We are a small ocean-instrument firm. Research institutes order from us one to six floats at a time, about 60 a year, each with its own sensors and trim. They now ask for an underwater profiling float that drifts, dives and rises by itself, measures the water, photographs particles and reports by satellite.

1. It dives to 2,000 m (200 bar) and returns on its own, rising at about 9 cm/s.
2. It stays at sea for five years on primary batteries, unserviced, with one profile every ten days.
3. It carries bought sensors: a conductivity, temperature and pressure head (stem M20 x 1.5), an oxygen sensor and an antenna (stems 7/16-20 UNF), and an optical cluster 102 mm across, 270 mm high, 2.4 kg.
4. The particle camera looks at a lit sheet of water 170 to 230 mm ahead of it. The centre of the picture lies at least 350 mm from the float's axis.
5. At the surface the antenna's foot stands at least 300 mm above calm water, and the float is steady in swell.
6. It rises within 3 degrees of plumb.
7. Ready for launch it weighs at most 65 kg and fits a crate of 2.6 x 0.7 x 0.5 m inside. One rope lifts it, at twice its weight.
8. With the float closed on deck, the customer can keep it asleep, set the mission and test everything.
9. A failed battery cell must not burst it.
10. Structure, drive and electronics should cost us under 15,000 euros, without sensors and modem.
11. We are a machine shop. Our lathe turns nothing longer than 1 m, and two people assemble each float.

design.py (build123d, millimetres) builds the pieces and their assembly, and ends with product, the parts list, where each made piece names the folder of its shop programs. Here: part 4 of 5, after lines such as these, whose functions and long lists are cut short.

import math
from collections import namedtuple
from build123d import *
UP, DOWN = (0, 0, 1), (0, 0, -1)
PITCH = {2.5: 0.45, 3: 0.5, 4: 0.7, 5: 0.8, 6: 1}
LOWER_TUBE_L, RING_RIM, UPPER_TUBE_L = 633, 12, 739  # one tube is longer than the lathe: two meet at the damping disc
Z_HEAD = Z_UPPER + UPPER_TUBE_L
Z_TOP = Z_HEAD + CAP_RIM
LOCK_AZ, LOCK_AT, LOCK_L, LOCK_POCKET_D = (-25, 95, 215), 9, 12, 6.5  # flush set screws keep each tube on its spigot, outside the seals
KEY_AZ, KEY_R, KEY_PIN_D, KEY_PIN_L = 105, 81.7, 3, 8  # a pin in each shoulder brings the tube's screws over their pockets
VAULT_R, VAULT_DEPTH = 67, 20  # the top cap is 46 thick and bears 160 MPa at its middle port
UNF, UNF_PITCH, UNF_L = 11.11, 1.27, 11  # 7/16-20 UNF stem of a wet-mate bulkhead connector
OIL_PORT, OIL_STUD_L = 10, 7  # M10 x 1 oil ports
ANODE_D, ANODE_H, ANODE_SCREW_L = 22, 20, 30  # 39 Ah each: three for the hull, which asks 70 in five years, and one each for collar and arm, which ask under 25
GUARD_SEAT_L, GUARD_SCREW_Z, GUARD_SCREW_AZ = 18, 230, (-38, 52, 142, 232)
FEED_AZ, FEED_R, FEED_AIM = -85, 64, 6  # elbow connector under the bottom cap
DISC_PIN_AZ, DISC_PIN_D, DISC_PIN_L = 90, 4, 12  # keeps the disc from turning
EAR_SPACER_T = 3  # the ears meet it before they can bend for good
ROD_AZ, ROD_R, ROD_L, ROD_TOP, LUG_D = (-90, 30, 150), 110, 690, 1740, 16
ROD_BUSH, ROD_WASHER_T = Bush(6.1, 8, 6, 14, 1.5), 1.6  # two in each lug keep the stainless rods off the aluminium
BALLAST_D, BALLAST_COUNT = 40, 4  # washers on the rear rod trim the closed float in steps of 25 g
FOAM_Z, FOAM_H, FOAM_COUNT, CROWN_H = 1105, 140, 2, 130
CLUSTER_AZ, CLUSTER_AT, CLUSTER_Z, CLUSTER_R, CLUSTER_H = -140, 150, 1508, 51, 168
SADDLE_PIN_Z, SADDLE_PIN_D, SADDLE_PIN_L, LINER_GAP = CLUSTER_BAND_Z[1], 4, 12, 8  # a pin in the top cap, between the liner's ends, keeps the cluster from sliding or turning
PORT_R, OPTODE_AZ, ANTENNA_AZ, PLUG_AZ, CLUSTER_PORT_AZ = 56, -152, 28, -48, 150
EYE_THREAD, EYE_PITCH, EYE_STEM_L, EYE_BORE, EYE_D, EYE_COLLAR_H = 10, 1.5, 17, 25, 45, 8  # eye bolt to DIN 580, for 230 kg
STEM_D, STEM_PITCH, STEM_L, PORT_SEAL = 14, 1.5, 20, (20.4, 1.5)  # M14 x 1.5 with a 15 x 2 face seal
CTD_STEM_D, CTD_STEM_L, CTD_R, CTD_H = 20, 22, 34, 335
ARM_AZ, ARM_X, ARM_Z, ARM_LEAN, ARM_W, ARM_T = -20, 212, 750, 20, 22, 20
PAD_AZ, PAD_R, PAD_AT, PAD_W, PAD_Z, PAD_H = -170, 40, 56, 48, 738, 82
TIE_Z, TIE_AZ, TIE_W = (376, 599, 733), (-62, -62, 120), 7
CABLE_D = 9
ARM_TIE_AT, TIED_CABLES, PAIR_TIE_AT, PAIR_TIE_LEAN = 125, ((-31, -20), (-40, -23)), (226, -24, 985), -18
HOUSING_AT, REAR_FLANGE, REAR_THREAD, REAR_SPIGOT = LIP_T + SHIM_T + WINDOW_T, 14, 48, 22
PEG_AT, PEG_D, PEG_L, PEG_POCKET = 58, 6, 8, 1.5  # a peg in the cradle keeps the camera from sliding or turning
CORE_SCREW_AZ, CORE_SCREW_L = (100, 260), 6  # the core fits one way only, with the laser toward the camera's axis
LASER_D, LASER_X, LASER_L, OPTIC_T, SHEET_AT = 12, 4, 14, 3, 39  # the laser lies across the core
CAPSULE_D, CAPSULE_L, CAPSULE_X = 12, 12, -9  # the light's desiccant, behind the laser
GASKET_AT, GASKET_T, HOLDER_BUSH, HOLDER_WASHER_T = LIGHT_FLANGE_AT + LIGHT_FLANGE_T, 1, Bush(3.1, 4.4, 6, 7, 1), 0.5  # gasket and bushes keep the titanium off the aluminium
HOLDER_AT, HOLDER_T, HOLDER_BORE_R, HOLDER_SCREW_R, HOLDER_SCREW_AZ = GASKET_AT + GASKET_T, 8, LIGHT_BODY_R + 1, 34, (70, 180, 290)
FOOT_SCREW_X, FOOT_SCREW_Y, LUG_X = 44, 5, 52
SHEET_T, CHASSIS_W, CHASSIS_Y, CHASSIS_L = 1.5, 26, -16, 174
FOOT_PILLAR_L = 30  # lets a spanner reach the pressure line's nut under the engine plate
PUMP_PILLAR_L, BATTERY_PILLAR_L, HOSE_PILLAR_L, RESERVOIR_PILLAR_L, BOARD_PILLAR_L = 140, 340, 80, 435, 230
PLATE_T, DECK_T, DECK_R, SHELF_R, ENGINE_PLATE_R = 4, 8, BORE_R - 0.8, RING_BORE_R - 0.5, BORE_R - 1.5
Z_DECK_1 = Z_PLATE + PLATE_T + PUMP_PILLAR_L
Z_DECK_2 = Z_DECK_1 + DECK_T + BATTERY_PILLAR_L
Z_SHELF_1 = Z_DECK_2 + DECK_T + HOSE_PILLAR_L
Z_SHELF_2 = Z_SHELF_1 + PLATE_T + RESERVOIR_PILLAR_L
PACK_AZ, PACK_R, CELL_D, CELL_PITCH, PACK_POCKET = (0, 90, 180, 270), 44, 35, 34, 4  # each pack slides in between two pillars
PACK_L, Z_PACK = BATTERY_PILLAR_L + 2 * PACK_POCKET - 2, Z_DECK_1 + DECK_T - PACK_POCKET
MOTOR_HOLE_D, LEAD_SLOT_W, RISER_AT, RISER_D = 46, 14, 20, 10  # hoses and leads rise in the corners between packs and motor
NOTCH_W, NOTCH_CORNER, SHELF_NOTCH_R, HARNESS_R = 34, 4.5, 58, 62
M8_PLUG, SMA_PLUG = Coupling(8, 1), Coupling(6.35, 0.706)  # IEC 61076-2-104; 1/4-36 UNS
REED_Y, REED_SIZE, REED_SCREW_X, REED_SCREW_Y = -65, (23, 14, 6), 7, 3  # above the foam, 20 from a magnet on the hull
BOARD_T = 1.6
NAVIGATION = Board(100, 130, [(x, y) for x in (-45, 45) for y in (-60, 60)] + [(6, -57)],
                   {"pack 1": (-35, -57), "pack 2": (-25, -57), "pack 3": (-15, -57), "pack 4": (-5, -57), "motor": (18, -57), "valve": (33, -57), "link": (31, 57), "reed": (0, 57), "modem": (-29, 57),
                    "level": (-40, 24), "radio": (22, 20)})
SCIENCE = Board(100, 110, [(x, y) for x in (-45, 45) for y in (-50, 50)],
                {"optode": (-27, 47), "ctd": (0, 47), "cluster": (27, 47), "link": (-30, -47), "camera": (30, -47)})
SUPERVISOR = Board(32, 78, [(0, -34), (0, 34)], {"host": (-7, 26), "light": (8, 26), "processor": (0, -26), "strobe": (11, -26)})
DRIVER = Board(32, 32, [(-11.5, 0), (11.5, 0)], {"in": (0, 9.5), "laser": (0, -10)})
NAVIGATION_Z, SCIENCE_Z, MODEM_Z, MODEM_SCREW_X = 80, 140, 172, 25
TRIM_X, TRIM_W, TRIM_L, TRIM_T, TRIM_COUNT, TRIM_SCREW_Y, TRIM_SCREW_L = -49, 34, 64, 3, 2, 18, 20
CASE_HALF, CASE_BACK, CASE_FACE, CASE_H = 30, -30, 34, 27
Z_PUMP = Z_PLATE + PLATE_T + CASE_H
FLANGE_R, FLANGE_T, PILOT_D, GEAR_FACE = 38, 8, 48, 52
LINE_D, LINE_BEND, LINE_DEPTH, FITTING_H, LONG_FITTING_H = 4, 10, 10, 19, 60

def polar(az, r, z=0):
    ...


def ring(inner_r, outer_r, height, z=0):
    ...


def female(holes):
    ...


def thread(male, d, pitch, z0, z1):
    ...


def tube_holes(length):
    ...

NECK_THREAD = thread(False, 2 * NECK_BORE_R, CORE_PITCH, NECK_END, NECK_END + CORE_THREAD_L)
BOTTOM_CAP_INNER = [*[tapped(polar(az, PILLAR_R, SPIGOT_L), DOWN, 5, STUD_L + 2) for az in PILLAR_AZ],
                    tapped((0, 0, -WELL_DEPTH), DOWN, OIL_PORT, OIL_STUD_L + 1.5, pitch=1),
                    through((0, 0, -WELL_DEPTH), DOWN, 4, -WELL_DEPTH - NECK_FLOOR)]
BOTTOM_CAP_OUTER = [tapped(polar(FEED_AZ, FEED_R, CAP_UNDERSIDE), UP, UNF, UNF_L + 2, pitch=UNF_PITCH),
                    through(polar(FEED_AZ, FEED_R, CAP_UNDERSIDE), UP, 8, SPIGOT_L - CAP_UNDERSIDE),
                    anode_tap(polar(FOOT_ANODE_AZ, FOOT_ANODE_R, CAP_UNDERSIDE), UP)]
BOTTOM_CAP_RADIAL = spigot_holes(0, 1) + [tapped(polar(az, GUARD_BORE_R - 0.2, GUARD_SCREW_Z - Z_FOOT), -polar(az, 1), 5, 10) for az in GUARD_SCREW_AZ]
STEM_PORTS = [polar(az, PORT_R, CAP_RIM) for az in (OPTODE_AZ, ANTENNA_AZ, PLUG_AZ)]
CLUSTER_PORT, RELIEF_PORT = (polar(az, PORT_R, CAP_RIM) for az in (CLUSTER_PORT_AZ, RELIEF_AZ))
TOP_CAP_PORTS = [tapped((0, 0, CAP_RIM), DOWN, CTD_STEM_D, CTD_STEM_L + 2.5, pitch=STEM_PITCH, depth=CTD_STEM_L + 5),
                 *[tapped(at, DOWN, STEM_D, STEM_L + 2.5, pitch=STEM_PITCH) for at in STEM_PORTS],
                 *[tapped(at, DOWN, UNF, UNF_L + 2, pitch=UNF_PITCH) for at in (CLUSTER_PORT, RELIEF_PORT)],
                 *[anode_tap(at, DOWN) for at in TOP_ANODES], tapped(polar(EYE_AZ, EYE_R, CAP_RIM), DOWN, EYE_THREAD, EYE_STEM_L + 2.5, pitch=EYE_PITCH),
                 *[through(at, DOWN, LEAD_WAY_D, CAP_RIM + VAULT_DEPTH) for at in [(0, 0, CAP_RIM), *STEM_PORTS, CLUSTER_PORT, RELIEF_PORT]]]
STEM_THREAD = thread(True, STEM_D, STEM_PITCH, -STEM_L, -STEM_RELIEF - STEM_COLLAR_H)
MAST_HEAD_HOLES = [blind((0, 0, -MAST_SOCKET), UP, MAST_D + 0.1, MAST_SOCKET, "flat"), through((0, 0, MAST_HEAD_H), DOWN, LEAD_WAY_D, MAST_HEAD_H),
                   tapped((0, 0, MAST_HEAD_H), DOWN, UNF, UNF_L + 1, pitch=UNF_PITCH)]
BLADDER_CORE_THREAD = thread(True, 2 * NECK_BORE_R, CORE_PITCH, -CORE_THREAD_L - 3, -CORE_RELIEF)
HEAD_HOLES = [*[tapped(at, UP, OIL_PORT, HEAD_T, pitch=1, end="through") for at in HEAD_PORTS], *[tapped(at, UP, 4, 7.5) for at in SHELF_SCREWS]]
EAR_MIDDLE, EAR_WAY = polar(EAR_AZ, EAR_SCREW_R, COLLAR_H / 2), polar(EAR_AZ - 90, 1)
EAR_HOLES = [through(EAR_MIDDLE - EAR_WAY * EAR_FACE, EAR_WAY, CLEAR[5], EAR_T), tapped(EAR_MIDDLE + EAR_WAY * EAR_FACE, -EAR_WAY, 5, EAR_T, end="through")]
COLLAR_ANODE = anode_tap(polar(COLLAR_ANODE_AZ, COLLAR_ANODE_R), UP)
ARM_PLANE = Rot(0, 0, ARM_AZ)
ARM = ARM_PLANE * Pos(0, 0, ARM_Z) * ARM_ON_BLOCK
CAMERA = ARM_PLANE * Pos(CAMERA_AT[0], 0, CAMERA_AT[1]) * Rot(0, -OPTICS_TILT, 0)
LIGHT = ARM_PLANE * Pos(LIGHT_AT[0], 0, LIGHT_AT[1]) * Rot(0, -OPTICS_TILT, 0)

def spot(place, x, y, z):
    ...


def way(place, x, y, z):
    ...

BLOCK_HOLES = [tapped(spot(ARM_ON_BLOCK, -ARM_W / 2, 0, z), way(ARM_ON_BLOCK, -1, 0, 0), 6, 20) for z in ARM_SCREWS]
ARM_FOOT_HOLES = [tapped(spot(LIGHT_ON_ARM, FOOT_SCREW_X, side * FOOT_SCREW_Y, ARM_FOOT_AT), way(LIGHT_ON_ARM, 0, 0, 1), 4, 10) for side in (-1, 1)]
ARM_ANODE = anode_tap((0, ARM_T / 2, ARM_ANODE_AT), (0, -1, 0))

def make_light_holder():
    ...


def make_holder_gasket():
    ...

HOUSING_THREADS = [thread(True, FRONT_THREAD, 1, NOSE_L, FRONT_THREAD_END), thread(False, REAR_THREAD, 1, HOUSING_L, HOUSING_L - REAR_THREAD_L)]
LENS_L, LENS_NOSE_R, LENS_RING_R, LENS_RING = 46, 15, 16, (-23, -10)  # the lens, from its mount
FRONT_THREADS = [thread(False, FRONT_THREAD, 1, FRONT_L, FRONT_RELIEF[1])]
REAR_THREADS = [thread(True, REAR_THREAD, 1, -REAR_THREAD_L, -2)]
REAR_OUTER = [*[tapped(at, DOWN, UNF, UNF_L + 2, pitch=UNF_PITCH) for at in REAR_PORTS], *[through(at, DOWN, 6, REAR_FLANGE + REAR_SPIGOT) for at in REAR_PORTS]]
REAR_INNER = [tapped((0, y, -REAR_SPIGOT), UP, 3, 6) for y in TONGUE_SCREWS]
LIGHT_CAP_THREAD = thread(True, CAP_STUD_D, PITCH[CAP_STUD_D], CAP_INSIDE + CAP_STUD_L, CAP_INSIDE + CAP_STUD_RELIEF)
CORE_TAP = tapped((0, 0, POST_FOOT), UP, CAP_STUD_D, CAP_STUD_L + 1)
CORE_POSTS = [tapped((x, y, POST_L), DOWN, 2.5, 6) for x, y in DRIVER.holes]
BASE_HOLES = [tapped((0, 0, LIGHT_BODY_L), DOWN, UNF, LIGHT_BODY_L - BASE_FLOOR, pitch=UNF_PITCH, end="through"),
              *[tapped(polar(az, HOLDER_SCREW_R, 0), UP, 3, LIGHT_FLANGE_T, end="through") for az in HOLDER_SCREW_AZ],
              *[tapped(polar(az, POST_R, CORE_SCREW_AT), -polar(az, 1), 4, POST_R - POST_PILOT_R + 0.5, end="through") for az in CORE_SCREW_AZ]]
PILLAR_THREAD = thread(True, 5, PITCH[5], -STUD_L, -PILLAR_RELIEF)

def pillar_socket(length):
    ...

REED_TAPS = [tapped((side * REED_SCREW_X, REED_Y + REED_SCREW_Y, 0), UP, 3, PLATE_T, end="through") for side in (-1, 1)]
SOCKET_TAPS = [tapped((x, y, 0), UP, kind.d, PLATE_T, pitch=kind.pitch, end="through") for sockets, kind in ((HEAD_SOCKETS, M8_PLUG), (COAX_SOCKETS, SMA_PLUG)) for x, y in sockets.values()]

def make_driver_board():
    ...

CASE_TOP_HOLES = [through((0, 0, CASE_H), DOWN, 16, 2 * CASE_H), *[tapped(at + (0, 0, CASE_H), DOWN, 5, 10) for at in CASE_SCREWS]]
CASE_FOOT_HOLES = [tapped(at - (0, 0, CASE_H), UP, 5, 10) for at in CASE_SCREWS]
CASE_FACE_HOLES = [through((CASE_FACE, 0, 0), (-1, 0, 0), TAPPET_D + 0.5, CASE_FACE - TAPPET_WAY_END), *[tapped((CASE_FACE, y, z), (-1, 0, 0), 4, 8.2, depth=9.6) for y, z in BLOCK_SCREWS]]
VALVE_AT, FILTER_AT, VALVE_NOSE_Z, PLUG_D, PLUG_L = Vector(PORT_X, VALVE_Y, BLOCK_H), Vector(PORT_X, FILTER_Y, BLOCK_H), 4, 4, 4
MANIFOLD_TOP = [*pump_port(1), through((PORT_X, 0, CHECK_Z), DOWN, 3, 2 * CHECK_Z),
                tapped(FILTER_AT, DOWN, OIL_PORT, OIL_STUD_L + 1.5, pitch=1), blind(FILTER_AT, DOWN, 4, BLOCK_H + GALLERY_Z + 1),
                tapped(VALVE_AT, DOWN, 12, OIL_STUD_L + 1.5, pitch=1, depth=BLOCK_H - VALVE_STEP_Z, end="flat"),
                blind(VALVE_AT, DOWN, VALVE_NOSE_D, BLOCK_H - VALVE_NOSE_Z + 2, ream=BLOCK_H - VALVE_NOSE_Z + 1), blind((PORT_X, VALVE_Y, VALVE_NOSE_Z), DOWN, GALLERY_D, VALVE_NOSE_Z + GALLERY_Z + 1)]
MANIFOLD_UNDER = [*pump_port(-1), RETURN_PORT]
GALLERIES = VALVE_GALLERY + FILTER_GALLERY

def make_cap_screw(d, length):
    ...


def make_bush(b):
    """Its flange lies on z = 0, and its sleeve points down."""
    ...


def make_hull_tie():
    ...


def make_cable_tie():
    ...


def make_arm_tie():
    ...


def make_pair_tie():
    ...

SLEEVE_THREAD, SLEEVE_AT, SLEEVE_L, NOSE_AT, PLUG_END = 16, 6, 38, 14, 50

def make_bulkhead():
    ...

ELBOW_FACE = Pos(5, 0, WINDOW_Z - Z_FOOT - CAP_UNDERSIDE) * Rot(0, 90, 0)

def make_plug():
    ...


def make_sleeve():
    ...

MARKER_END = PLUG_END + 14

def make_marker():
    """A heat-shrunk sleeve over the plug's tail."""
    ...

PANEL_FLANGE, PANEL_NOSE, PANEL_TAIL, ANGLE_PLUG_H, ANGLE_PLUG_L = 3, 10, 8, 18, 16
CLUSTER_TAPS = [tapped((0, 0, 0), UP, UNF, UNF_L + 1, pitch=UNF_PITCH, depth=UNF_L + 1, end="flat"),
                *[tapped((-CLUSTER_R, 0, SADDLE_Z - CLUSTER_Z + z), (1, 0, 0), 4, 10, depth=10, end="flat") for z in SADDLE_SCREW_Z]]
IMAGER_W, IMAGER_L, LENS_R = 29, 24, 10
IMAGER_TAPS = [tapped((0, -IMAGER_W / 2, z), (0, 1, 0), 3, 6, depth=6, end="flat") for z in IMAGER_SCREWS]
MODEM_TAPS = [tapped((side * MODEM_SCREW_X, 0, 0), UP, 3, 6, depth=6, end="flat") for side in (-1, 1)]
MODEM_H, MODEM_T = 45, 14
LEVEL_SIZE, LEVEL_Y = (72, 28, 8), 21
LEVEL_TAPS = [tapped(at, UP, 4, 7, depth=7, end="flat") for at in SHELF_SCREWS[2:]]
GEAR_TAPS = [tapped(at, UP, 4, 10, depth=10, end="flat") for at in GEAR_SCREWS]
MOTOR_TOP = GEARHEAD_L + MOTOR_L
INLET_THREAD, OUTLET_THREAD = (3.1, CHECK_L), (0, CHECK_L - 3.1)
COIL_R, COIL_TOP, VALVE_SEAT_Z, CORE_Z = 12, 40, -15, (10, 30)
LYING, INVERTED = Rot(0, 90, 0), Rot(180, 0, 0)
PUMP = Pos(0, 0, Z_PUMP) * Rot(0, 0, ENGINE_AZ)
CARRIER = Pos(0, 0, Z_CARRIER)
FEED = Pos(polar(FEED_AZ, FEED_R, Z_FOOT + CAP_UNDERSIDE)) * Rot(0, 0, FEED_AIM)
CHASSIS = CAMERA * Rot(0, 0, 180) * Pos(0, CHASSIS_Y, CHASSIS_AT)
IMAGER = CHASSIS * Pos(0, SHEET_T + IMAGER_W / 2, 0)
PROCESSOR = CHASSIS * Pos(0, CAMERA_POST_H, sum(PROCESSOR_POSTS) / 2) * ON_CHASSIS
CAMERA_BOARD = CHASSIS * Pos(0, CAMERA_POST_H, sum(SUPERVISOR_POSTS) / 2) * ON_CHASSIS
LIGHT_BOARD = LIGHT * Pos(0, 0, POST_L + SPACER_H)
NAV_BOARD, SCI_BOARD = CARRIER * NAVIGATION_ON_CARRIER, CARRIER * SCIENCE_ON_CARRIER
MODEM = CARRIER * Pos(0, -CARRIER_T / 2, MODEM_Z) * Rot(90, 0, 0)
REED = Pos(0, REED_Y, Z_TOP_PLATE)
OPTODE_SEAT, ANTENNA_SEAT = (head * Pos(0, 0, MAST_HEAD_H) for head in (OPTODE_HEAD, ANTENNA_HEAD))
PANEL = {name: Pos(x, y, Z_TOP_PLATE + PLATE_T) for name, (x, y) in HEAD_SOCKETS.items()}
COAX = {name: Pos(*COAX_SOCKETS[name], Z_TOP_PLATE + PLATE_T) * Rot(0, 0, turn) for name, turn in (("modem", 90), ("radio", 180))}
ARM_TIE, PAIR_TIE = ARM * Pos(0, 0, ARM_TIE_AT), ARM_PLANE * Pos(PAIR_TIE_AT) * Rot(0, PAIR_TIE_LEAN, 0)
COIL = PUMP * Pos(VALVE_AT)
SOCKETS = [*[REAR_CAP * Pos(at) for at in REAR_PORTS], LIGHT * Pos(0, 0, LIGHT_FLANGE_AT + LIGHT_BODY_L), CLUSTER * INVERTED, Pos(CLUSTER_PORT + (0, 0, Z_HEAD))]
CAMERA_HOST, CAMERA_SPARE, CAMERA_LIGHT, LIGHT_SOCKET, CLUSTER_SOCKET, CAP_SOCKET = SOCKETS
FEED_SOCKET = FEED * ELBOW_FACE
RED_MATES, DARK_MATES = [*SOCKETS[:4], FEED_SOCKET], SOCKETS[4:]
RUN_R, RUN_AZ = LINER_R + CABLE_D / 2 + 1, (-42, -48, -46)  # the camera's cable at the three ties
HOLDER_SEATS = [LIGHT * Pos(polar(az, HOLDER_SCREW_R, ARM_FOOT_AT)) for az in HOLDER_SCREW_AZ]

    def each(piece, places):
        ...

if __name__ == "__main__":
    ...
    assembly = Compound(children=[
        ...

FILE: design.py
        LIGHT_BOARD * make_driver_board(),  # Driver board-1
        *each(make_cap_screw(2.5, 10), [LIGHT_BOARD * Pos(x, y, BOARD_T) for x, y in DRIVER.holes]),  # Driver screw
        LIGHT * Pos(0, 0, HOLDER_AT) * make_light_holder(),  # Light holder-1
        LIGHT * Pos(0, 0, GASKET_AT) * make_holder_gasket(),  # Holder gasket-1
        *each(make_bush(HOLDER_BUSH), HOLDER_SEATS),  # Holder bush
        *each(ring(1.6, 3.5, HOLDER_WASHER_T), [place * Pos(0, 0, HOLDER_BUSH.flange_t) for place in HOLDER_SEATS]),  # Holder washer
        *each(make_cap_screw(3, 16), [place * Pos(0, 0, HOLDER_BUSH.flange_t + HOLDER_WASHER_T) for place in HOLDER_SEATS]),  # Holder screw
        *each(make_cap_screw(4, 16), [LIGHT * Pos(FOOT_SCREW_X, side * FOOT_SCREW_Y, HOLDER_AT) * INVERTED for side in (-1, 1)]),  # Foot screw

        *each(make_bulkhead(), SOCKETS[:4]),  # Titanium bulkhead
        *each(make_bulkhead(), SOCKETS[4:]),  # Bulkhead
        *each(make_plug(), RED_MATES + DARK_MATES),  # Plug
        *each(make_sleeve(), RED_MATES),  # Red sleeve
        *each(make_sleeve(), DARK_MATES),  # Dark sleeve
        *each(make_hull_tie(), [Rot(0, 0, az) * Pos(0, 0, z) for az, z in zip(TIE_AZ, TIE_Z)]),  # Hull tie
        *each(make_cable_tie(), [Rot(0, 0, az) * Pos(RUN_R, 0, z) for az, z in zip(RUN_AZ, TIE_Z)]),  # Cable tie
        ARM_TIE * make_arm_tie(),  # Arm tie-1
        PAIR_TIE * make_pair_tie(),  # Pair tie-1
        CAMERA_HOST * make_marker(),  # Green marker-1
        *each(make_marker(), [CAMERA_LIGHT, LIGHT_SOCKET]),  # Blue marker
    ])

    ALU, SHEET, TITANIUM, POM = "aluminium 6061-T6", "aluminium 5052-H32", "titanium grade 2", "acetal (POM)"
    OLIVE, WHITE, BLACK, STAINLESS = "#524c20 anodised aluminium", "white plastic", "black plastic", "stainless steel"
    BRIGHT = STAINLESS

    def made(name, material, finish, threads=(), **more):
        return {name: {"folder": name.lower().replace(" ", "_"), "material": material, "finish": finish, **({"threads": list(threads)} if threads else {}), **more}}

    def bought(name, what, finish=None, material=None, grams=None, threads=(), **more):
        given = {"bought": what, "finish": finish, "material": material, "grams": grams, "threads": list(threads)}
        return {name: {**{key: value for key, value in given.items() if value}, **more}}

    def copies(name, last, first=1):
        return [f"{name}-{k}" for k in range(first, last + 1)]

    def put(names, source=None, travel=30, **more):
        names = [names] if isinstance(names, str) else names
        return {"put": names, **({"from": Vector(source), "travel": travel} if source else {}), **more}

    def group(name, *steps):
        return {"group": name, "steps": list(steps)}

    def lock_screws(joint):
        return [put(f"Lock screw-{3 * joint + k + 1}", polar(az, 1), 20) for k, az in enumerate(LOCK_AZ)]

    def connect_all():
        sleeves = copies("Red sleeve", len(RED_MATES)) + copies("Dark sleeve", len(DARK_MATES))
        return [put([f"Plug-{k + 1}", sleeves[k]], way(place, 0, 0, 1), 40) for k, place in enumerate(RED_MATES + DARK_MATES)]

    def cable(d, finish, *stops):
        return {"d": d, "finish": finish, "through": [["hull", Vector(at), Vector(heading).normalized()] for at, heading in stops]}

    def stop(place, at, heading):
        return spot(place, *at), way(place, *heading)

    def leaving(place, z):
        return stop(place, (0, 0, z), UP)

    def entering(place, z):
        return stop(place, (0, 0, z), DOWN)

    def header(place, board, name):
        return place * Pos(*board.plugs[name], BOARD_T)

    GEARMOTOR = "brushed DC motor 12 V 150 W, 40 mm, with planetary gearhead 42 mm 15:1"
    RETURN_VALVE = "2/2 solenoid seat valve, normally shut, seat 0.8, blocks from its side ports, cartridge M12x1 with face seal, 10 V 8 W, 250 bar"
    INLET_VALVE, OUTLET_VALVE = (f"spring-loaded screw-in ball check valve M8x1 with face seal, 700 bar, free flow {sense}" for sense in ("inward", "outward"))
    PLUG = "wet-mate cable plug, 8 pins, with locking sleeve"
    CLUSTER_UNIT = "optical cluster: chlorophyll, CDOM and backscatter meter with four-channel radiometer, 12 V 1 W"
    OPTODE = "oxygen optode 12 V 0.2 W, with titanium stem 7/16-20 UNF, face seal and pressure-proof feed-through"
    ANTENNA = "Iridium, GPS and Bluetooth antenna, 2000 m, with titanium stem 7/16-20 UNF, face seal and two glass-sealed coaxial feed-throughs"
    LENS = "C-mount lens 8 mm"
    COUPLINGS = [("Head", "keyed M8 4-pin", M8_PLUG), ("Coax", "SMA", SMA_PLUG)]
    OIL_STUD, UNF_STUD = [thread(True, OIL_PORT, 1, 0, -OIL_STUD_L)], [thread(True, UNF, UNF_PITCH, 0, -UNF_L)]
    BULKHEAD_THREADS = [*UNF_STUD, thread(True, SLEEVE_THREAD, 1.5, SLEEVE_AT, NOSE_AT)]
    BACKWARD, LIGHT_BACK, ARM_FRONT = way(CAMERA, 0, 0, 1), way(LIGHT, 0, 0, 1), way(ARM, 1, 0, 0)
    ABOVE_CHASSIS, OUTWARD = way(CHASSIS, 0, 1, 0), polar(ARM_AZ, 1)
    Y, STROKE, ACROSS = Vector(0, 1, 0), way(PUMP, 1, 0, 0), way(PUMP, 0, 1, 0)

    pieces = {}

    for entry in [
        made("Bottom cap", ALU, OLIVE, [NECK_THREAD, *female(BOTTOM_CAP_INNER + BOTTOM_CAP_OUTER + BOTTOM_CAP_RADIAL)]),
        made("Lower tube", ALU, OLIVE, female(tube_holes(LOWER_TUBE_L))),
        made("Hull ring", ALU, OLIVE),
        made("Upper tube", ALU, OLIVE, female(tube_holes(UPPER_TUBE_L))),
        made("Top cap", ALU, OLIVE, female(TOP_CAP_PORTS)),
        made("Damping disc", "PP", BLACK),
        made("Guard", "PP", "#dfe6ea translucent plastic"),
        made("Guard floor", "PP", "#dfe6ea translucent plastic"),
        made("Bladder", "rubber NBR", "black rubber"),
        made("Bladder core", "HDPE", WHITE, [BLADDER_CORE_THREAD]),
        made("Bladder foot", "ABS", "grey plastic"),
        made("Engine plate", SHEET, "aluminium"),
        made("Pump case", ALU, "aluminium", female(CASE_TOP_HOLES + CASE_FOOT_HOLES + CASE_FACE_HOLES)),
        made("Eccentric shaft", "alloy steel 42CrMo4", "steel"),
        made("Motor flange", ALU, "aluminium"),
        made("Manifold", "alloy steel 42CrMo4", "blackened steel", female(MANIFOLD_TOP + MANIFOLD_UNDER + GALLERIES)),
        made("Plunger", "bearing steel 100Cr6", "steel"),
        made("Plunger spring", "spring steel", "steel"),
        made("Gland", "phosphor bronze", "bronze"),
        made("Pressure line", "stainless steel 316", STAINLESS),
        made("Trim weight", "mild steel S235", "zinc steel"),
        *[made(name, ALU, "aluminium", [PILLAR_THREAD, *female([pillar_socket(length)])]) for name, length in
          (("Foot pillar", FOOT_PILLAR_L), ("Pump pillar", PUMP_PILLAR_L), ("Battery pillar", BATTERY_PILLAR_L), ("Hose pillar", HOSE_PILLAR_L),
           ("Reservoir pillar", RESERVOIR_PILLAR_L), ("Board pillar", BOARD_PILLAR_L))],
        made("Battery deck", POM, WHITE),
        made("Shelf", SHEET, "aluminium"),
        made("Reservoir head", ALU, "aluminium", female(HEAD_HOLES)),
        made("Reservoir", "rubber NBR", "black rubber"),
        made("Follower", "PVC", "grey plastic"),
        made("Board carrier", SHEET, "aluminium"),
        made("Top plate", SHEET, "aluminium", female(REED_TAPS + SOCKET_TAPS)),
        *[made(name, "FR4", "green plastic") for name in ("Navigation board", "Science board", "Supervisor board", "Driver board")],
        made("Optode foot", TITANIUM, "titanium", [STEM_THREAD]),
        made("Optode mast", TITANIUM, "titanium"),
        made("Antenna foot", TITANIUM, "#3a3a40 paint", [STEM_THREAD]),
        made("Antenna mast", TITANIUM, "#3a3a40 paint"),
        made("Mast head", TITANIUM, "#3a3a40 paint", female(MAST_HEAD_HOLES)),
        made("Vacuum plug", TITANIUM, BRIGHT, [STEM_THREAD]),
        made("Sensor saddle", POM, BLACK),
        made("Collar", ALU, "aluminium", female([*EAR_HOLES, COLLAR_ANODE])),
        made("Foam block", "foam", "#eceee6 plastic"),
        made("Foam crown", "foam", "#eceee6 plastic"),
        made("Arm saddle", POM, WHITE, female(BLOCK_HOLES)),
        made("Back pad", POM, BLACK),
        made("Arm", ALU, "#9c9ea0 anodised aluminium", female([*ARM_FOOT_HOLES, ARM_ANODE])),
        made("Camera housing", TITANIUM, BRIGHT, HOUSING_THREADS),
        made("Front ring", TITANIUM, BRIGHT, FRONT_THREADS),
        made("Rear cap", TITANIUM, BRIGHT, REAR_THREADS + female(REAR_OUTER + REAR_INNER)),
        made("Chassis", SHEET, "aluminium"),
        made("Lens sleeve", POM, BLACK),
        made("Light core", ALU, "#39424c anodised aluminium", female([CORE_TAP, *CORE_POSTS])),
        made("Light cap", TITANIUM, BRIGHT, [LIGHT_CAP_THREAD]),
        made("Light base", TITANIUM, BRIGHT, female(BASE_HOLES)),
        made("Light holder", ALU, "#c4c8ca anodised aluminium"),
        made("Holder gasket", POM, WHITE),

        *[bought(name, f"ORING {size}", "black rubber", "rubber NBR") for name, size in
          (("Hull seal", "148x3.53"), ("Gland seal", "5.7x1.5"), ("Valve seal", "5.3x1.5"), ("Port seal", "15x2"), ("Window seal", "48x2"), ("Rear seal", "41x2"), ("Glass seal", "43.5x2.5"))],
        *[bought(name, what, STAINLESS, "stainless steel 316") for name, what in
          (("Lock screw", "ISO4026 M6x12"), ("Disc pin", f"ISO2338 {DISC_PIN_D}x{DISC_PIN_L}"), ("Motor screw", "ISO4762 M4x16"), ("Flange screw", "ISO4762 M5x16"),
           ("Case screw", "ISO4762 M5x12"), ("Manifold screw", "ISO4762 M4x35"), ("Trim screw", f"ISO4762 M5x{TRIM_SCREW_L}"), ("Trim nut", "ISO7040 M5"), ("Shelf screw", "ISO7380 M4x10"), ("Clinch nut", "CLINCH M4"),
           ("Board post", "STANDOFF M3x8"), ("Board screw", "ISO7380 M3x6"), ("Modem screw", "ISO7380 M3x6"), ("Top plate screw", "ISO7380 M5x12"), ("Collar screw", "ISO4762 M5x20"),
           ("Foam rod", f"ROD M6x{ROD_L}"), ("Rod nut", "ISO4032 M6"), ("Rod lock nut", "ISO7040 M6"), ("Foam washer", "heavy washer 6.4 x 25 x 3"),
           ("Arm screw", "ISO7380 M6x40"), ("Camera post", "STANDOFF M3x6"), ("Camera screw", "ISO7380 M3x6"), ("Driver screw", "ISO4762 M2.5x10"), ("Holder screw", "ISO4762 M3x16"),
           ("Foot screw", "ISO4762 M4x16"), ("Saddle screw", "ISO7380 M4x16"), ("Reed screw", "ISO7380 M3x10"), ("Collar spacer", f"spacer 5.3 x 10 x {EAR_SPACER_T}"),
           ("Key pin", f"ISO2338 {KEY_PIN_D}x{KEY_PIN_L}"), ("Anode screw", f"ISO4762 M5x{ANODE_SCREW_L}"), ("Ballast washer", f"heavy washer 6.4 x {BALLAST_D} x 3"),
           ("Core screw", f"ISO4026 M4x{CORE_SCREW_L}"), ("Rod washer", "ISO7089 M6"), ("Holder washer", "ISO7089 M3"), ("Saddle pin", f"ISO2338 {SADDLE_PIN_D}x{SADDLE_PIN_L}"))],
        bought("Lifting eye", f"eye bolt DIN 580 M{EYE_THREAD}, A4, for 230 kg", STAINLESS, "stainless steel 316", 110, [thread(True, EYE_THREAD, EYE_PITCH, 0, -EYE_STEM_L)]),
        *[bought(name, "nylon insulating bush {} x {} x {}, with a flange {} x {}".format(*size), WHITE, "PA6", grams) for name, size, grams in (("Rod bush", ROD_BUSH, 0.4), ("Holder bush", HOLDER_BUSH, 0.1))],
        bought("Guard screw", "ISO7380 M5x12", "#6a3a8c anodised aluminium", ALU),
        bought("Anode", f"zinc anode {ANODE_D} x {ANODE_H} for a screw M5", "zinc steel", "zinc", 50),
        bought("Relief valve", "pressure relief valve for subsea housings, opens outward at 0.7 bar, 7/16-20 UNF with face seal, 600 bar", "#3a3a40 anodised aluminium", ALU, 14, UNF_STUD),
        bought("Cradle peg", f"acetal dowel {PEG_D} x {PEG_L}", WHITE, POM, 0.3),
        *[bought(name, what, WHITE, "PTFE", grams, flexible=True) for name, what, grams in
          (("Plunger seal", "spring-energised PTFE rod seal 6 x 8.9 x 2.1, 350 bar", 0.1), ("Valve back-up ring", "split PTFE back-up ring 5.6 x 8 x 1", 0.1),
           ("Glass back-up ring", "split PTFE back-up ring 44 x 48 x 1.4", 0.9))],
        *[bought(f"{name} {part}", f"BEARING {size}") for name, size in (("Main bearing", 6004), ("Roller", 6002), ("Tail bearing", 608)) for part in ("inner", "outer")],
        bought("Gearmotor", GEARMOTOR, "black paint", "steel", 790, female(GEAR_TAPS)),
        bought("Gearmotor output", GEARMOTOR, "steel", "steel", 50),
        bought("Inlet valve", INLET_VALVE, "steel", "stainless steel 316", 2, [thread(True, 8, 1, *INLET_THREAD[::-1])]),
        bought("Inlet ball", INLET_VALVE, "steel", "stainless steel 420", 0.2),
        bought("Outlet valve", OUTLET_VALVE, "steel", "stainless steel 316", 2, [thread(True, 8, 1, *OUTLET_THREAD)]),
        bought("Outlet ball", OUTLET_VALVE, "steel", "stainless steel 420", 0.2),
        bought("Gallery plug", "screw plug M4 x 4 with sealant on its thread, 400 bar", STAINLESS, "stainless steel 303", 0.3, [thread(True, PLUG_D, PITCH[PLUG_D], 0, -PLUG_L)]),
        bought("Port plug", "screw plug M10x1 with hexagon socket and sealant on its thread", STAINLESS, "stainless steel 303", 4, OIL_STUD),
        bought("Return valve", RETURN_VALVE, "black paint", "stainless steel 430", 120, [thread(True, 12, 1, 0, -OIL_STUD_L)]),
        bought("Valve armature", RETURN_VALVE, "steel", "stainless steel 430", 9),
        bought("Valve screen", "press-on screen 40 um for the side ports of a valve cartridge, 8 x 9.8 x 5.8", STAINLESS, "stainless steel 316", 0.6),
        bought("Filter", "suction filter 40 um, M10x1 with 5 mm barb", STAINLESS, "stainless steel 316", 22, OIL_STUD),
        bought("Tube fitting", "compression fitting 4 mm, M10x1 with face seal, 400 bar", STAINLESS, "stainless steel 316", 18, OIL_STUD),
        bought("Long tube fitting", "long compression fitting 4 mm, M10x1 with face seal, 400 bar", STAINLESS, "stainless steel 316", 55, OIL_STUD),
        bought("Fill coupling", "self-closing test coupling, M10x1 with face seal", STAINLESS, "stainless steel 316", 24, OIL_STUD),
        bought("Hose barb", "hose barb 5 mm, M10x1 with face seal", STAINLESS, "stainless steel 316", 12, OIL_STUD),
        *[bought(name, "polyurethane oil hose 8 x 5", "#d8c83a plastic", "TPU", grams, flexible=True) for name, grams in (("Oil hose", 22), ("Return hose", 28))],
        *[bought(name, what, STAINLESS, "stainless steel 316", grams, flexible=True) for name, what, grams in
          (("Bladder clamp", "stepless ear clamp 103 x 9", 15), ("Reservoir clamp", "stepless ear clamp 87 x 7", 10), ("Hose clamp", "stepless ear clamp 9 x 5", 1),
           ("Cluster band", "constant-tension worm-drive band clamp with disc springs, 12 mm, 240 mm", 76),
           ("Saddle band", "constant-tension worm-drive band clamp with disc springs, 12 mm, 190 mm", 66), ("Camera band", "worm-drive band clamp 9 mm, 50 to 70 mm", 17))],
        *[bought(name, "self-adhesive neoprene liner tape 16 x 1", "black rubber", "rubber CR", 12) for name in ("Band liner", "Cluster liner")],
        bought("Camera liner", "self-adhesive neoprene liner tape 11 x 1", "black rubber", "rubber CR", 2.5),
        bought("Collar liner", "self-adhesive neoprene liner tape 20 x 2", "black rubber", "rubber CR", 30),
        bought("Pack strap", "releasable nylon cable tie 7 x 500", WHITE, "PA6", 5, flexible=True),
        bought("Edge saddle", "clip-in nylon edge saddle with a hinged bar, for a notch of 34 in a plate of 4", WHITE, "PA6", 1),
        *[bought(f"{name} socket", f"{what} screw-in panel socket with lead", "nickel", "brass C360", 7, [thread(True, *kind, 0, -PLATE_T), thread(True, *kind, PANEL_FLANGE, PANEL_NOSE)])
          for name, what, kind in COUPLINGS],
        *[bought(f"{name} plug", f"{what} right-angle plug with coupling nut", BLACK, "brass C360", 7, [thread(False, *kind, PANEL_FLANGE, PANEL_NOSE + 2)]) for name, what, kind in COUPLINGS],
        bought("Level sensor", "time-of-flight distance sensor, 5 to 600 mm within 2, I2C, 3.3 V 20 mA, in a housing 72 x 28 x 8", BLACK, "PA6", 14, female(LEVEL_TAPS)),
        bought("Grommet", "split rubber grommet, hole 12, bore 6, plate 4", "black rubber", "rubber NBR", 1),
        bought("Reed sensor", "flange-mount reed sensor 23 x 14 x 6, normally open, with lead", BLACK, "PA6", 3),
        bought("Hull tie", "nylon cable tie 7 x 600", BLACK, "PA6", 6, flexible=True),
        bought("Cable tie", "nylon cable tie 3 x 100", WHITE, "PA6", 0.3, flexible=True),
        bought("Arm tie", "nylon cable tie 3 x 200", WHITE, "PA6", 0.6, flexible=True),
        bought("Pair tie", "nylon cable tie 3 x 100", BLACK, "PA6", 0.3, flexible=True),
        *[bought(f"{name} marker", "heat-shrink marker sleeve 12 x 18", finish, "PVC", 0.6, flexible=True) for name, finish in (("Green", "#1f8a4c plastic"), ("Blue", "#1470c0 plastic"))],
        bought("Battery pack", "primary lithium pack 3S2P of DD cells, 10.8 V 60 Ah, with fuse, blocking diodes and thermal cut-out", "#c9ccd2 plastic", "PVC", 1320),
        bought("Modem", "Iridium modem with GPS receiver, 12 V 6 W", "aluminium", ALU, 60, female(MODEM_TAPS)),
        *[bought(name, f"silica gel sachet {grams} g with adhesive back", WHITE, "card", grams) for name, grams in (("Desiccant", 20), ("Camera desiccant", 2))],
        bought("Light desiccant", f"silica gel 0.5 g in a perforated polycarbonate capsule {CAPSULE_D} x {CAPSULE_L}", "grey plastic", "PC", 1),
        bought("CTD", "pumped conductivity, temperature and pressure head, 2000 m, 12 V 0.3 W, stem M20x1.5 with face seal", "#26242c paint", ALU, 1300, [thread(True, CTD_STEM_D, STEM_PITCH, 0, -CTD_STEM_L)]),
        bought("Optode socket", OPTODE, "#3a3a40 paint", TITANIUM, 50, UNF_STUD),
        bought("Optode", OPTODE, "#1f62b0 plastic", "PET", 175),
        bought("Antenna base", ANTENNA, "#2a2a32 plastic", "TPU", 90, UNF_STUD),
        bought("Radome", ANTENNA, WHITE, "PC", 170),
        bought("Fluorometer", CLUSTER_UNIT, "#1c1c20 plastic", POM, 2100, female(CLUSTER_TAPS)),
        bought("Radiometer", CLUSTER_UNIT, "#26242c plastic", POM, 260),
        bought("Window", "sapphire window 52 x 12", "clear", "glass", 101),
        bought("Window shim", "polyamide shim washer 44 x 52 x 0.5", BLACK, "PA6", 0.3),
        bought("Glass tube", "borosilicate tube 62 x 7, 63 long, precision bore 48 H7, ends ground and chamfered", "clear", "glass", 170),
        bought("Glass shim", "polyamide shim washer 48.6 x 62 x 0.5", BLACK, "PA6", 0.7),
        bought("Imager", "5 megapixel monochrome camera module 29 x 29, C mount, strobe output, 5 V 0.6 W", "black paint", ALU, 40, female(IMAGER_TAPS) + [thread(False, 25.4, 0.79, 0, 4)]),
        bought("Lens barrel", LENS, "black paint", ALU, 45, [thread(True, 25.4, 0.79, 0, 4), thread(False, 25.5, 0.5, -LENS_L, 2 - LENS_L)]),
        bought("Lens glass", LENS, "clear", "glass", 30),
        bought("Red filter", "635 nm band filter M25.5 x 0.5", "clear", "glass", 6, [thread(True, 25.5, 0.5, 0, 2)]),
        bought("Image processor", "image processor module 30 x 46, 5 V 0.8 W", "#20402a plastic", "FR4", 14),
        bought("Laser", "laser diode module 635 nm, 12 mm, with current regulator, 12 V, 0.5 A pulses", "brass", "brass C360", 14),
        bought("Sheet optic", "line-generator lens 12 x 3", "clear", "glass", 1),
        bought("Driver spacer", "nylon spacer 2.7 x 5 x 4", WHITE, "PA6", 0.1),
        bought("Bulkhead", "wet-mate bulkhead connector, 8 pins, 7/16-20 UNF with face seal", "brass", "brass C360", 35, BULKHEAD_THREADS),
        bought("Titanium bulkhead", "wet-mate bulkhead connector, titanium body, 8 pins, 7/16-20 UNF with face seal", "titanium", TITANIUM, 21, BULKHEAD_THREADS),  # camera and light have no anode
        bought("Elbow bulkhead", "right-angle wet-mate bulkhead connector, 8 pins, swivel stem 7/16-20 UNF with face seal", BLACK, "brass C360", 60,
               [thread(True, UNF, UNF_PITCH, 0, UNF_L), {"male": True, "d": SLEEVE_THREAD, "pitch": 1.5, "from": spot(ELBOW_FACE, 0, 0, SLEEVE_AT), "to": spot(ELBOW_FACE, 0, 0, NOSE_AT)}]),
        bought("Plug", PLUG, "black rubber", "rubber CR", 10),  # the one on the camera's spare port is a blank
        *[bought(name, PLUG, finish, POM, 11, [thread(False, SLEEVE_THREAD, 1.5, SLEEVE_AT, NOSE_AT)]) for name, finish in (("Red sleeve", "#d8231e plastic"), ("Dark sleeve", "#3c4040 plastic"))],
    ]:
        pieces.update(entry)

    # Supply: four packs in parallel, 10.8 V, each through its own blocking diodes and a 5 A fuse on the navigation board; 3 A mean and 8 A peak while pumping at 2000 m.
    # Navigation board, 10.8 V and 3.3 V at 60 mA at most: one MOSFET drives the pump motor, which it starts softly and holds under 10 A by its shunt, read by an amplifier at 0.2 V an ampere;
    #   another pulls in the valve's 10 V coil (0.85 A, from 8.5 V) and holds it at a third of that; two more feed the modem (0.6 A) and the link (1 A), and are off while the float drifts.
    #   The packs have JST VH plugs and the motor a Mini-Fit Jr, so that neither lead fits the other's socket.
    #   There is no brake and no encoder: the check valves hold the oil. A watch crystal times the dives, and a pressure sensor watches the hull's vacuum.
    #   The level sensor reads the follower's height to 2, which is 16 mL, and ends each run of valve or pump; at depth the valve works in pulses of 20 ms, 1.4 mL each.
    #   A switched 3.3 V rail feeds level and vacuum sensors and the shunt's amplifier only while they are read, an hour a dive at most, 4 Ah in five years; asleep, the board draws under 30 uA, 1.3 Ah.
    #   The service link is a Bluetooth module (30 mA), on a switched rail of its own and with its own coaxial lead to the antenna. When the magnet is taken off, a buzzer sounds
    #   and the module listens for ten minutes: the mission is set, pump, valve, vacuum and sensors are tested, and the logs are read with the hull closed.
    #   The reed sensor under the top plate is the stop: a magnet on the hull holds the processor in reset, and the gates fall to ground.
    # Science board, 10.8 V at 1 A by the link: a crystal, and a switched rail and a serial port each for CTD, optode, optical cluster and camera.
    # Supervisor board, 10.8 V by the outside cable: 5 V at 0.3 A for processor and imager, and supply and trigger for the light's driver board; the imager's strobe times the flash.
    def up_the_hull(az, z, r=RUN_R, turn=0):
        return polar(az, r, z), polar(az + 90, turn, 1)

    def past_the_reservoir(x, side):
        return [((x, side * HARNESS_R, z), UP) for z in (Z_SHELF_1 - 6, Z_SHELF_2 + 6)]

    def past_the_packs(x, y):
        return [((x * RISER_AT, y * RISER_AT, z), UP) for z in (Z_DECK_1 - 4, Z_DECK_2 + DECK_T + 4)]

    def under_the_cap(port, r, first, last, drop, plug):
        """A lead leaves its port and lies in a loop, so that the cap lifts 150 before it is unplugged."""
        loop = [(polar(first + (last - first) * k / 3, r, Z_HEAD - VAULT_DEPTH - drop), polar(first + (last - first) * k / 3 + 90, 1)) for k in range(4)]
        turn_in = [stop(plug, (12, ANGLE_PLUG_L + 12, ANGLE_PLUG_H + 4), (-1, 0, -0.3))] if plug in PANEL.values() else []
        return [((port.X, port.Y, Z_HEAD - VAULT_DEPTH + 2), DOWN), *loop, *turn_in, stop(plug, (0, ANGLE_PLUG_L, ANGLE_PLUG_H), -Y)]

    def to_navigation(name, lane, pole=0):
        socket = header(NAV_BOARD, NAVIGATION, name) * Pos(2 * pole, 0, 0)
        return [*past_the_reservoir(lane + 1.2 * pole, -1), entering(socket, 22), entering(socket, 0)]

    def to_science(name):
        socket = header(SCI_BOARD, SCIENCE, name)
        return [entering(PANEL[name], -PANEL_TAIL), entering(socket, 8), entering(socket, 0)]

    def tied(k, heading):
        """Where the camera's two cables pass the tie on the arm and the one that pairs them, in the order of their run."""
        stops = [stop(ARM_TIE, (*TIED_CABLES[k], 0), heading), stop(PAIR_TIE, ((1 - 2 * k) * CABLE_D / 2, 0, 0), heading)]
        return stops if heading == UP else stops[::-1]

    PACK_LANES, MOTOR_LANE, VALVE_LANE = (-12.5, -7.5, -2.5, 2.5), 7.5, 12.5
    POLES = ((-1, "red plastic"), (1, "black plastic"))
    cables = [
        cable(CABLE_D, "black rubber", leaving(FEED_SOCKET, PLUG_END), up_the_hull(-25, 252, 103, 0.25), up_the_hull(-25, 305, turn=-0.2), up_the_hull(RUN_AZ[0], TIE_Z[0], turn=-0.35), up_the_hull(-50, 470),
              up_the_hull(RUN_AZ[1], TIE_Z[1]), up_the_hull(-49, 690, turn=0.05), up_the_hull(RUN_AZ[2], TIE_Z[2], turn=0.2),
              stop(ARM_PLANE, (95, -37, 762), (0.7, 0.1, 1)), stop(ARM_PLANE, (140, -32, 802), (1, 0.1, 0.6)), *tied(0, UP),
              stop(ARM_PLANE, (201, -26, 1064), (-0.6, 0.4, 1)), stop(ARM_PLANE, (137, 14, 1157), (-0.6, -0.5, 1)), stop(ARM_PLANE, (161, -15, 1192), (1, -0.2, 0)),
              entering(CAMERA_HOST, MARKER_END), entering(CAMERA_HOST, PLUG_END)),
        cable(CABLE_D, "black rubber", leaving(CAMERA_LIGHT, PLUG_END), leaving(CAMERA_LIGHT, MARKER_END), stop(ARM_PLANE, (144, 13, 1182), (-1, 0.3, -0.3)), stop(ARM_PLANE, (135, 32, 1103), (0.4, -0.6, -1)),
              *tied(1, DOWN), stop(ARM_PLANE, (143, -25, 785), (-1, 0, -0.9)),
              stop(ARM_PLANE, (102, -26, 728), (0, 0.3, -1)), entering(LIGHT_SOCKET, MARKER_END), entering(LIGHT_SOCKET, PLUG_END)),
        cable(1.5, "#d8231e plastic", stop(CAMERA_SPARE, (-10, -2, 20), (-1, -0.3, 0.3)), stop(CAMERA_SPARE, (-26, -9, 13), (-0.2, 0, -1)), stop(CAMERA_SPARE, (-10, -2, 8), (1, 0.3, 0.2))),  # lanyard of the blank plug
        cable(8, "black rubber", leaving(CLUSTER_SOCKET, PLUG_END), (polar(-165, 125, 1412), polar(100, 1)), up_the_hull(172, 1490, 122), up_the_hull(168, 1700, 110), (polar(158, 84, 1760), polar(-8, 1)),
              entering(CAP_SOCKET, PLUG_END)),
        *[cable(2, finish, *[(polar(az, PACK_R, Z_PACK + PACK_L + z) + (2 * pole, 0, 0), UP) for z in (0, 12)], *to_navigation(f"pack {k + 1}", PACK_LANES[k], pole))
          for k, az in enumerate((180, 270, 90, 0)) for pole, finish in POLES],
        *[cable(2.2, finish, stop(PUMP, (0, -14 * pole, GEAR_FACE + MOTOR_TOP + 6), UP), ((2 * pole, -12, Z_DECK_2 + 14), UP), *to_navigation("motor", MOTOR_LANE, pole)) for pole, finish in POLES],
        cable(3, "blue plastic", leaving(COIL, COIL_TOP + 5), *past_the_packs(-1, 1), *to_navigation("valve", VALVE_LANE)),
        cable(2, "white plastic", stop(REED, (REED_SIZE[0] / 2, -3, -3), (1, 0, 0)), stop(REED, (24, 10, -30), (-0.2, 0.4, -1)),
              entering(header(NAV_BOARD, NAVIGATION, "reed"), 16), entering(header(NAV_BOARD, NAVIGATION, "reed"), 0)),
        cable(5, "grey plastic", leaving(FEED, UNF_L), (polar(FEED_AZ, FEED_R, Z_PUMP + CASE_H), UP), *past_the_packs(-1, -1), *past_the_reservoir(-8, 1),
              entering(header(SCI_BOARD, SCIENCE, "camera"), 10), entering(header(SCI_BOARD, SCIENCE, "camera"), 0)),
        cable(3, "grey plastic", leaving(header(NAV_BOARD, NAVIGATION, "link"), 0), leaving(header(NAV_BOARD, NAVIGATION, "link"), 8), stop(CARRIER, (62, -16, 124), Y), stop(CARRIER, (62, 16, 110), Y),
              entering(header(SCI_BOARD, SCIENCE, "link"), 8), entering(header(SCI_BOARD, SCIENCE, "link"), 0)),
        cable(3, "grey plastic", leaving(header(NAV_BOARD, NAVIGATION, "modem"), 0), leaving(header(NAV_BOARD, NAVIGATION, "modem"), 8), stop(MODEM, (-50, -16, 18), (0, 1, -0.3)),
              stop(MODEM, (-35, 0, MODEM_T / 2), (1, 0, 0))),
        cable(2.5, "grey plastic", stop(CARRIER, (-LEVEL_SIZE[0] / 2, LEVEL_Y, LEVEL_SIZE[2] / 2), (-1, 0, 0)), stop(CARRIER, (-62, 10, 30), (0, -0.4, 1)), stop(CARRIER, (-60, -16, 85), (0.2, -0.4, 1)),
              entering(header(NAV_BOARD, NAVIGATION, "level"), 8), entering(header(NAV_BOARD, NAVIGATION, "level"), 0)),
        cable(3, "yellow plastic", ((0, 0, Z_TOP - CTD_STEM_L), DOWN), *under_the_cap(Vector(), 32, 150, 370, 14, PANEL["ctd"])),
        cable(3, "blue plastic", entering(OPTODE_SEAT, -UNF_L), *under_the_cap(STEM_PORTS[0], 52, OPTODE_AZ + 22, 5, 14, PANEL["optode"])),
        cable(3, "grey plastic", entering(CAP_SOCKET, -UNF_L), *under_the_cap(CLUSTER_PORT, 46, CLUSTER_PORT_AZ + 30, 410, 9, PANEL["cluster"])),
        *[cable(3, finish, *to_science(name)) for name, finish in (("ctd", "yellow plastic"), ("optode", "blue plastic"), ("cluster", "grey plastic"))],
        *[cable(2.5, "#b07040 plastic", stop(ANTENNA_SEAT, (aside, 0, -UNF_L), DOWN), *under_the_cap(STEM_PORTS[1] + (aside, 0, 0), r, ANTENNA_AZ + 22, last, drop, COAX[name]))
          for name, aside, r, last, drop in (("modem", -1.5, 59, 180, 12), ("radio", 1.5, 62, 265, 8))],
        cable(2.5, "#b07040 plastic", entering(COAX["modem"], -PANEL_TAIL), stop(MODEM, (-MODEM_SCREW_X, MODEM_H / 2 + 8, MODEM_T / 2), (0, -1, 0))),
        cable(1.4, "#b07040 plastic", entering(COAX["radio"], -PANEL_TAIL), stop(NAV_BOARD, (*NAVIGATION.plugs["link"], 30), (-0.1, -1, 0)),
              entering(header(NAV_BOARD, NAVIGATION, "radio"), 8), entering(header(NAV_BOARD, NAVIGATION, "radio"), 0)),
        cable(2, "grey plastic", entering(CAMERA_HOST, -UNF_L), entering(CAMERA_HOST, -REAR_FLANGE - REAR_SPIGOT), entering(header(CAMERA_BOARD, SUPERVISOR, "host"), 7), entering(header(CAMERA_BOARD, SUPERVISOR, "host"), 0)),
        cable(2, "blue plastic", entering(CAMERA_LIGHT, -UNF_L), entering(CAMERA_LIGHT, -REAR_FLANGE - REAR_SPIGOT), stop(CHASSIS, (4, 26, CHASSIS_L - 19), (-0.6, 0, -1)),
              entering(header(CAMERA_BOARD, SUPERVISOR, "light"), 7), entering(header(CAMERA_BOARD, SUPERVISOR, "light"), 0)),

        cable(2, "grey plastic", leaving(header(CAMERA_BOARD, SUPERVISOR, "processor"), 0), leaving(header(CAMERA_BOARD, SUPERVISOR, "processor"), 7), stop(PROCESSOR, (0, 12, 21), (0, -1, 0)), stop(PROCESSOR, (0, 2, 6), DOWN)),
        cable(1, "white plastic", stop(IMAGER, (-8, 8, IMAGER_L), UP), stop(PROCESSOR, (11, 8, 20), (0, 1, 0)),
              entering(header(CAMERA_BOARD, SUPERVISOR, "strobe"), 7), entering(header(CAMERA_BOARD, SUPERVISOR, "strobe"), 0)),
        cable(1, "#c08a30 plastic", stop(PROCESSOR, (0, -10, 6), UP), stop(IMAGER, (0, 4, IMAGER_L), DOWN)),
        cable(1.2, "blue plastic", entering(LIGHT_SOCKET, -UNF_L), entering(header(LIGHT_BOARD, DRIVER, "in"), 0)),
        cable(1, "red plastic", leaving(header(LIGHT_BOARD, DRIVER, "laser"), 0), leaving(header(LIGHT_BOARD, DRIVER, "laser"), 5), entering(LIGHT_BOARD, 6), stop(LIGHT, (-0.5, 0, SHEET_AT + 6), DOWN), stop(LIGHT, (LASER_X, 0, SHEET_AT + 1), (1, 0, 0))),
    ]

    # Camera and light are closed in dry nitrogen, each with its desiccant.
    # Frame, pump, collar and arm screws get thread lock, and every stem and screw in the hull's aluminium gets jointing compound.
    # The fill coupling first draws the air from the oil system, with the return valve open, and then lets the oil in.
    order = [
        group("shaft", put("Eccentric shaft-1"), put(["Roller inner-1", "Roller outer-1"], DOWN), put(["Tail bearing inner-1", "Tail bearing outer-1"], DOWN), put(["Main bearing inner-1", "Main bearing outer-1"], UP, 45)),
        group("motor", put("Motor flange-1"), put(["Gearmotor-1", "Gearmotor output-1"], UP, 40), put(copies("Motor screw", 4), DOWN, 45)),
        group("gland", put("Gland-1"), put("Gland seal-1", in_place="opened")),
        group("valve", put(["Return valve-1", "Valve armature-1"]), put("Valve screen-1", DOWN, 20), put("Valve seal-1", in_place="opened"), put("Valve back-up ring-1", in_place="opened")),
        group("manifold", put("Manifold-1"), put("Gallery plug-1", ACROSS, 10), put("Gallery plug-2", -ACROSS, 10), put(["Inlet valve-1", "Inlet ball-1"], DOWN), put("Port plug-1", DOWN, 12),
              put(["Outlet valve-1", "Outlet ball-1"], UP), put("Tube fitting-1", UP, 12), put("Filter-1", UP, 12),
              put("Plunger seal-1", -STROKE, 12), put("@gland", -STROKE, 12), put("Plunger spring-1", -STROKE, 20), put("Plunger-1", -STROKE, 35)),
        group("engine", put("Pump case-1"), put("@shaft", UP, 50), put("@manifold", STROKE), put(copies("Manifold screw", 4), STROKE, 40), put("@motor", UP, 35), put(copies("Flange screw", 4), UP, 20),
              put("@valve", UP), put("Pressure line-1", path=[Vector(UP) * (LINE_DEPTH + 0.5), STROKE * 80]), put("Engine plate-1", -STROKE, 150), put(copies("Case screw", 4), DOWN), put("Hose barb-3", DOWN, 15),
              *[put(name, (-1, 0, 0), 40) for name in copies("Trim weight", TRIM_COUNT)], put(copies("Trim screw", 2), UP, 40), put(copies("Trim nut", 2), DOWN, 15), put("Grommet-1", polar(FEED_AZ, 1), 20)),
        group("reservoir", put("Reservoir head-1"), put("Reservoir-1", UP, 20), put("Reservoir clamp-1", in_place="opened"), put("Follower-1", UP), put("Shelf-1", DOWN), put(copies("Shelf screw", 4), DOWN, 15), put([*copies("Hose barb", 2), "Fill coupling-1"], DOWN, 15)),
        group("boards", put("Board carrier-1"), put(copies("Clinch nut", 2), UP, 10), put(copies("Clinch nut", 4, 3), DOWN, 10), put(copies("Board post", 5), Y, 12), put(copies("Board post", 9, 6), -Y, 12),
              put("Modem-1", -Y), put(copies("Modem screw", 2), Y, 12), put("Navigation board-1", -Y), put(copies("Board screw", 5), -Y, 12), put("Science board-1", Y), put(copies("Board screw", 9, 6), Y, 12),
              put("Desiccant-1", Y), put("Shelf-2", DOWN), put("Level sensor-1", Y), put(copies("Shelf screw", 8, 5), DOWN, 15)),
        group("top plate", put("Top plate-1"), put(copies("Head socket", 3) + copies("Coax socket", 2), UP, 15), put("Reed sensor-1", DOWN, 10), put(copies("Reed screw", 2), DOWN, 15)),
        group("ring", put("Hull ring-1"), put(copies("Hull seal", 6, 3), in_place="opened"), put("Key pin-2", DOWN, 45), put("Key pin-3", UP, 45), put("Disc pin-1", polar(DISC_PIN_AZ, 1), 12), put("Damping disc-1", DOWN, 50)),
        group("guard", put("Guard-1"), put("Guard floor-1", DOWN, 12)),
        group("optode", put("Optode foot-1"), put("Optode mast-1", UP, 20), put("Mast head-1", UP, 20), put(["Optode socket-1", "Optode-1"], UP, 20)),
        group("antenna", put("Antenna foot-1"), put("Antenna mast-1", UP, 20), put("Mast head-2", UP, 20), put(["Antenna base-1", "Radome-1"], UP, 20)),
        group("head", put("Top cap-1"), put(copies("Hull seal", 8, 7), in_place="opened"), put("Key pin-4", DOWN, 45), put("Saddle pin-1", polar(CLUSTER_AZ, 1), 12), put(copies("Port seal", 3), UP, 10),
              put(copies("Anode", 2), UP), put(copies("Anode screw", 2), UP, 35), put(["Relief valve-1", "Bulkhead-2"], UP, 20), put("Lifting eye-1", UP, 20), put("CTD-1", UP), put("@optode", UP, 20), put("@antenna", UP, 20)),
        group("collar", put("Collar-1"), put("Collar liner-1", in_place="wound"), put("Collar spacer-1", UP, 20), put("Collar screw-1", -EAR_WAY), put("Anode-4", DOWN), put("Anode screw-4", DOWN, 35),
              put(copies("Rod bush", 3), UP, 10), put(copies("Rod bush", 6, 4), DOWN, 10), put(copies("Foam rod", 3), UP, 40), put(copies("Rod washer", 6, 4), DOWN, 25), put(copies("Rod lock nut", 3), DOWN, 25),
              put(copies("Rod washer", 3), UP, ROD_L), put(copies("Rod nut", 3), UP, ROD_L), put(copies("Rod nut", 6, 4), UP, ROD_L), put(copies("Foam washer", 3), UP, ROD_L)),
        group("cluster", put(["Fluorometer-1", "Radiometer-1"]), put("Bulkhead-1", DOWN, 20), put("Sensor saddle-1", -polar(CLUSTER_AZ, 1)), put(copies("Saddle screw", 2), -polar(CLUSTER_AZ, 1))),
        group("chassis", put("Chassis-1"), put(copies("Camera post", 4), -ABOVE_CHASSIS, 10)),
        group("camera inside", put("Rear cap-1"), put("Rear seal-1", in_place="opened"), put(copies("Titanium bulkhead", 3), BACKWARD, 20), put("@chassis", -BACKWARD), put(copies("Camera screw", 2), -BACKWARD, 10),
              put("Imager-1", ABOVE_CHASSIS), put(copies("Camera screw", 4, 3), -ABOVE_CHASSIS, 10), put(["Lens barrel-1", "Lens glass-1"], -BACKWARD, 10), put("Red filter-1", -BACKWARD, 10),
              put("Lens sleeve-1", -BACKWARD, 40), put(["Image processor-1", "Supervisor board-1"], ABOVE_CHASSIS), put(copies("Camera screw", 8, 5), ABOVE_CHASSIS, 10), put("Camera desiccant-1", -ABOVE_CHASSIS, 10)),
        group("camera", put("Camera housing-1"), put("Window seal-1", -BACKWARD, 10), put("Window-1", -BACKWARD, 10), put("Window shim-1", -BACKWARD, 10), put("Front ring-1", -BACKWARD, 35), put("@camera inside", BACKWARD, 260),
              put(copies("Camera liner", 2), in_place="wound")),
        group("light core", put("Light core-1"), put("Laser-1", way(LIGHT, 1, 0, 0), 25), put("Sheet optic-1", way(LIGHT, 1, 0, 0), 10), put(copies("Driver spacer", 2), LIGHT_BACK, 10),
              put("Driver board-1", LIGHT_BACK, 10), put(copies("Driver screw", 2), LIGHT_BACK, 15), put("Light desiccant-1", way(LIGHT, -1, 0, 0), 20)),
        group("light cap", put("Light cap-1"), put("Glass shim-1", LIGHT_BACK, 15), put("Glass back-up ring-1", in_place="opened"), put("Glass seal-1", in_place="opened")),
        group("light", put("Light base-1"), put("Titanium bulkhead-4", LIGHT_BACK, 20), put("Glass shim-2", -LIGHT_BACK), put("Glass back-up ring-2", in_place="opened"), put("Glass seal-2", in_place="opened"),
              put("@light core", -LIGHT_BACK, 40), *[put(f"Core screw-{k + 1}", way(LIGHT, *polar(az, 1)), 10) for k, az in enumerate(CORE_SCREW_AZ)], put("Glass tube-1", -LIGHT_BACK, 60),
              put("@light cap", -LIGHT_BACK, 30), put("Holder gasket-1", LIGHT_BACK, 60), put("Light holder-1", LIGHT_BACK, 60),
              *[put(copies(name, 3), LIGHT_BACK, 25) for name in ("Holder bush", "Holder washer", "Holder screw")]),
        group("profiler", put("Arm-1"), put("Cradle peg-1", way(CAMERA, 1, 0, 0), 12), put("@light", -LIGHT_BACK, 50), put(copies("Foot screw", 2), -LIGHT_BACK, 20), put("@camera", way(CAMERA, 1, 0, 0)), put(copies("Camera band", 2), in_place="opened"),
              put("Anode-5", way(ARM, 0, 1, 0)), put("Anode screw-5", way(ARM, 0, 1, 0), 35)),

        put("Bottom cap-1"), put(copies("Hull seal", 2), in_place="opened"), put("Key pin-1", UP, 45), put("Elbow bulkhead-1", DOWN, 20), put("Anode-3", DOWN), put("Anode screw-3", DOWN, 35),
        put("Bladder core-1", DOWN, 35), put("Long tube fitting-1", UP, 65), put(copies("Foot pillar", 4), UP, 25), put("@engine", UP, 40),
        put(copies("Pump pillar", 4), UP, 25), put("Battery deck-1", UP, 100), put(copies("Battery pillar", 4), UP, 25), put("Battery deck-2", UP),
        put(copies("Hose pillar", 4), UP, 25), put("@reservoir", UP, 40), put(copies("Reservoir pillar", 4), UP, 120), put(["Oil hose-1", "Return hose-1"], in_place="threaded"), put(copies("Hose clamp", 4), in_place="opened"),
        put("@boards", UP), put(copies("Board pillar", 4), UP, 25), put(["Edge saddle-1", "Edge saddle-3"], Y, 15), put(["Edge saddle-2", "Edge saddle-4"], -Y, 15),
        put("Bladder-1", DOWN, 60), put("Bladder clamp-1", in_place="opened"), put("Bladder foot-1", DOWN),
        *[put(f"Battery pack-{k + 1}", polar(az, 1), 55) for k, az in enumerate(PACK_AZ)], put(copies("Pack strap", 2), in_place="tied"),
        put("Lower tube-1", UP, 1360), *lock_screws(0), put("@ring", UP, 760), *lock_screws(1), put("@top plate", UP), put(copies("Top plate screw", 4) + copies("Shelf screw", 10, 9), UP, 15),
        put("Upper tube-1", UP, 720), *lock_screws(2), put("@collar", UP, 620), *[put(name, UP, 650) for name in copies("Foam block", FOAM_COUNT)], put("Foam crown-1", UP, 370),
        put(copies("Foam washer", 6, 4), UP, 230), *[put(name, UP, 230) for name in copies("Ballast washer", BALLAST_COUNT)], put(copies("Rod lock nut", 6, 4), UP, 230),
        put(copies("Head plug", 3) + copies("Coax plug", 2), UP, 70), put("@head", UP, 60), *lock_screws(3), put("Vacuum plug-1", UP, 20),
        put("@guard", DOWN, 250), *[put(f"Guard screw-{k + 1}", polar(az, 1), 15) for k, az in enumerate(GUARD_SCREW_AZ)],
        put(copies("Cluster liner", 2), in_place="wound"), put("@cluster", polar(CLUSTER_AZ, 1)), put(copies("Cluster band", 2), in_place="opened"),
        put(copies("Band liner", 2), in_place="wound"), put(copies("Hull tie", 3), in_place="tied"), put("Arm saddle-1", OUTWARD), put("Back pad-1", polar(PAD_AZ, 1)), put(copies("Saddle band", 2), in_place="threaded"),
        put("@profiler", ARM_FRONT, 40), put(copies("Arm screw", 2), ARM_FRONT, 45), *connect_all(),
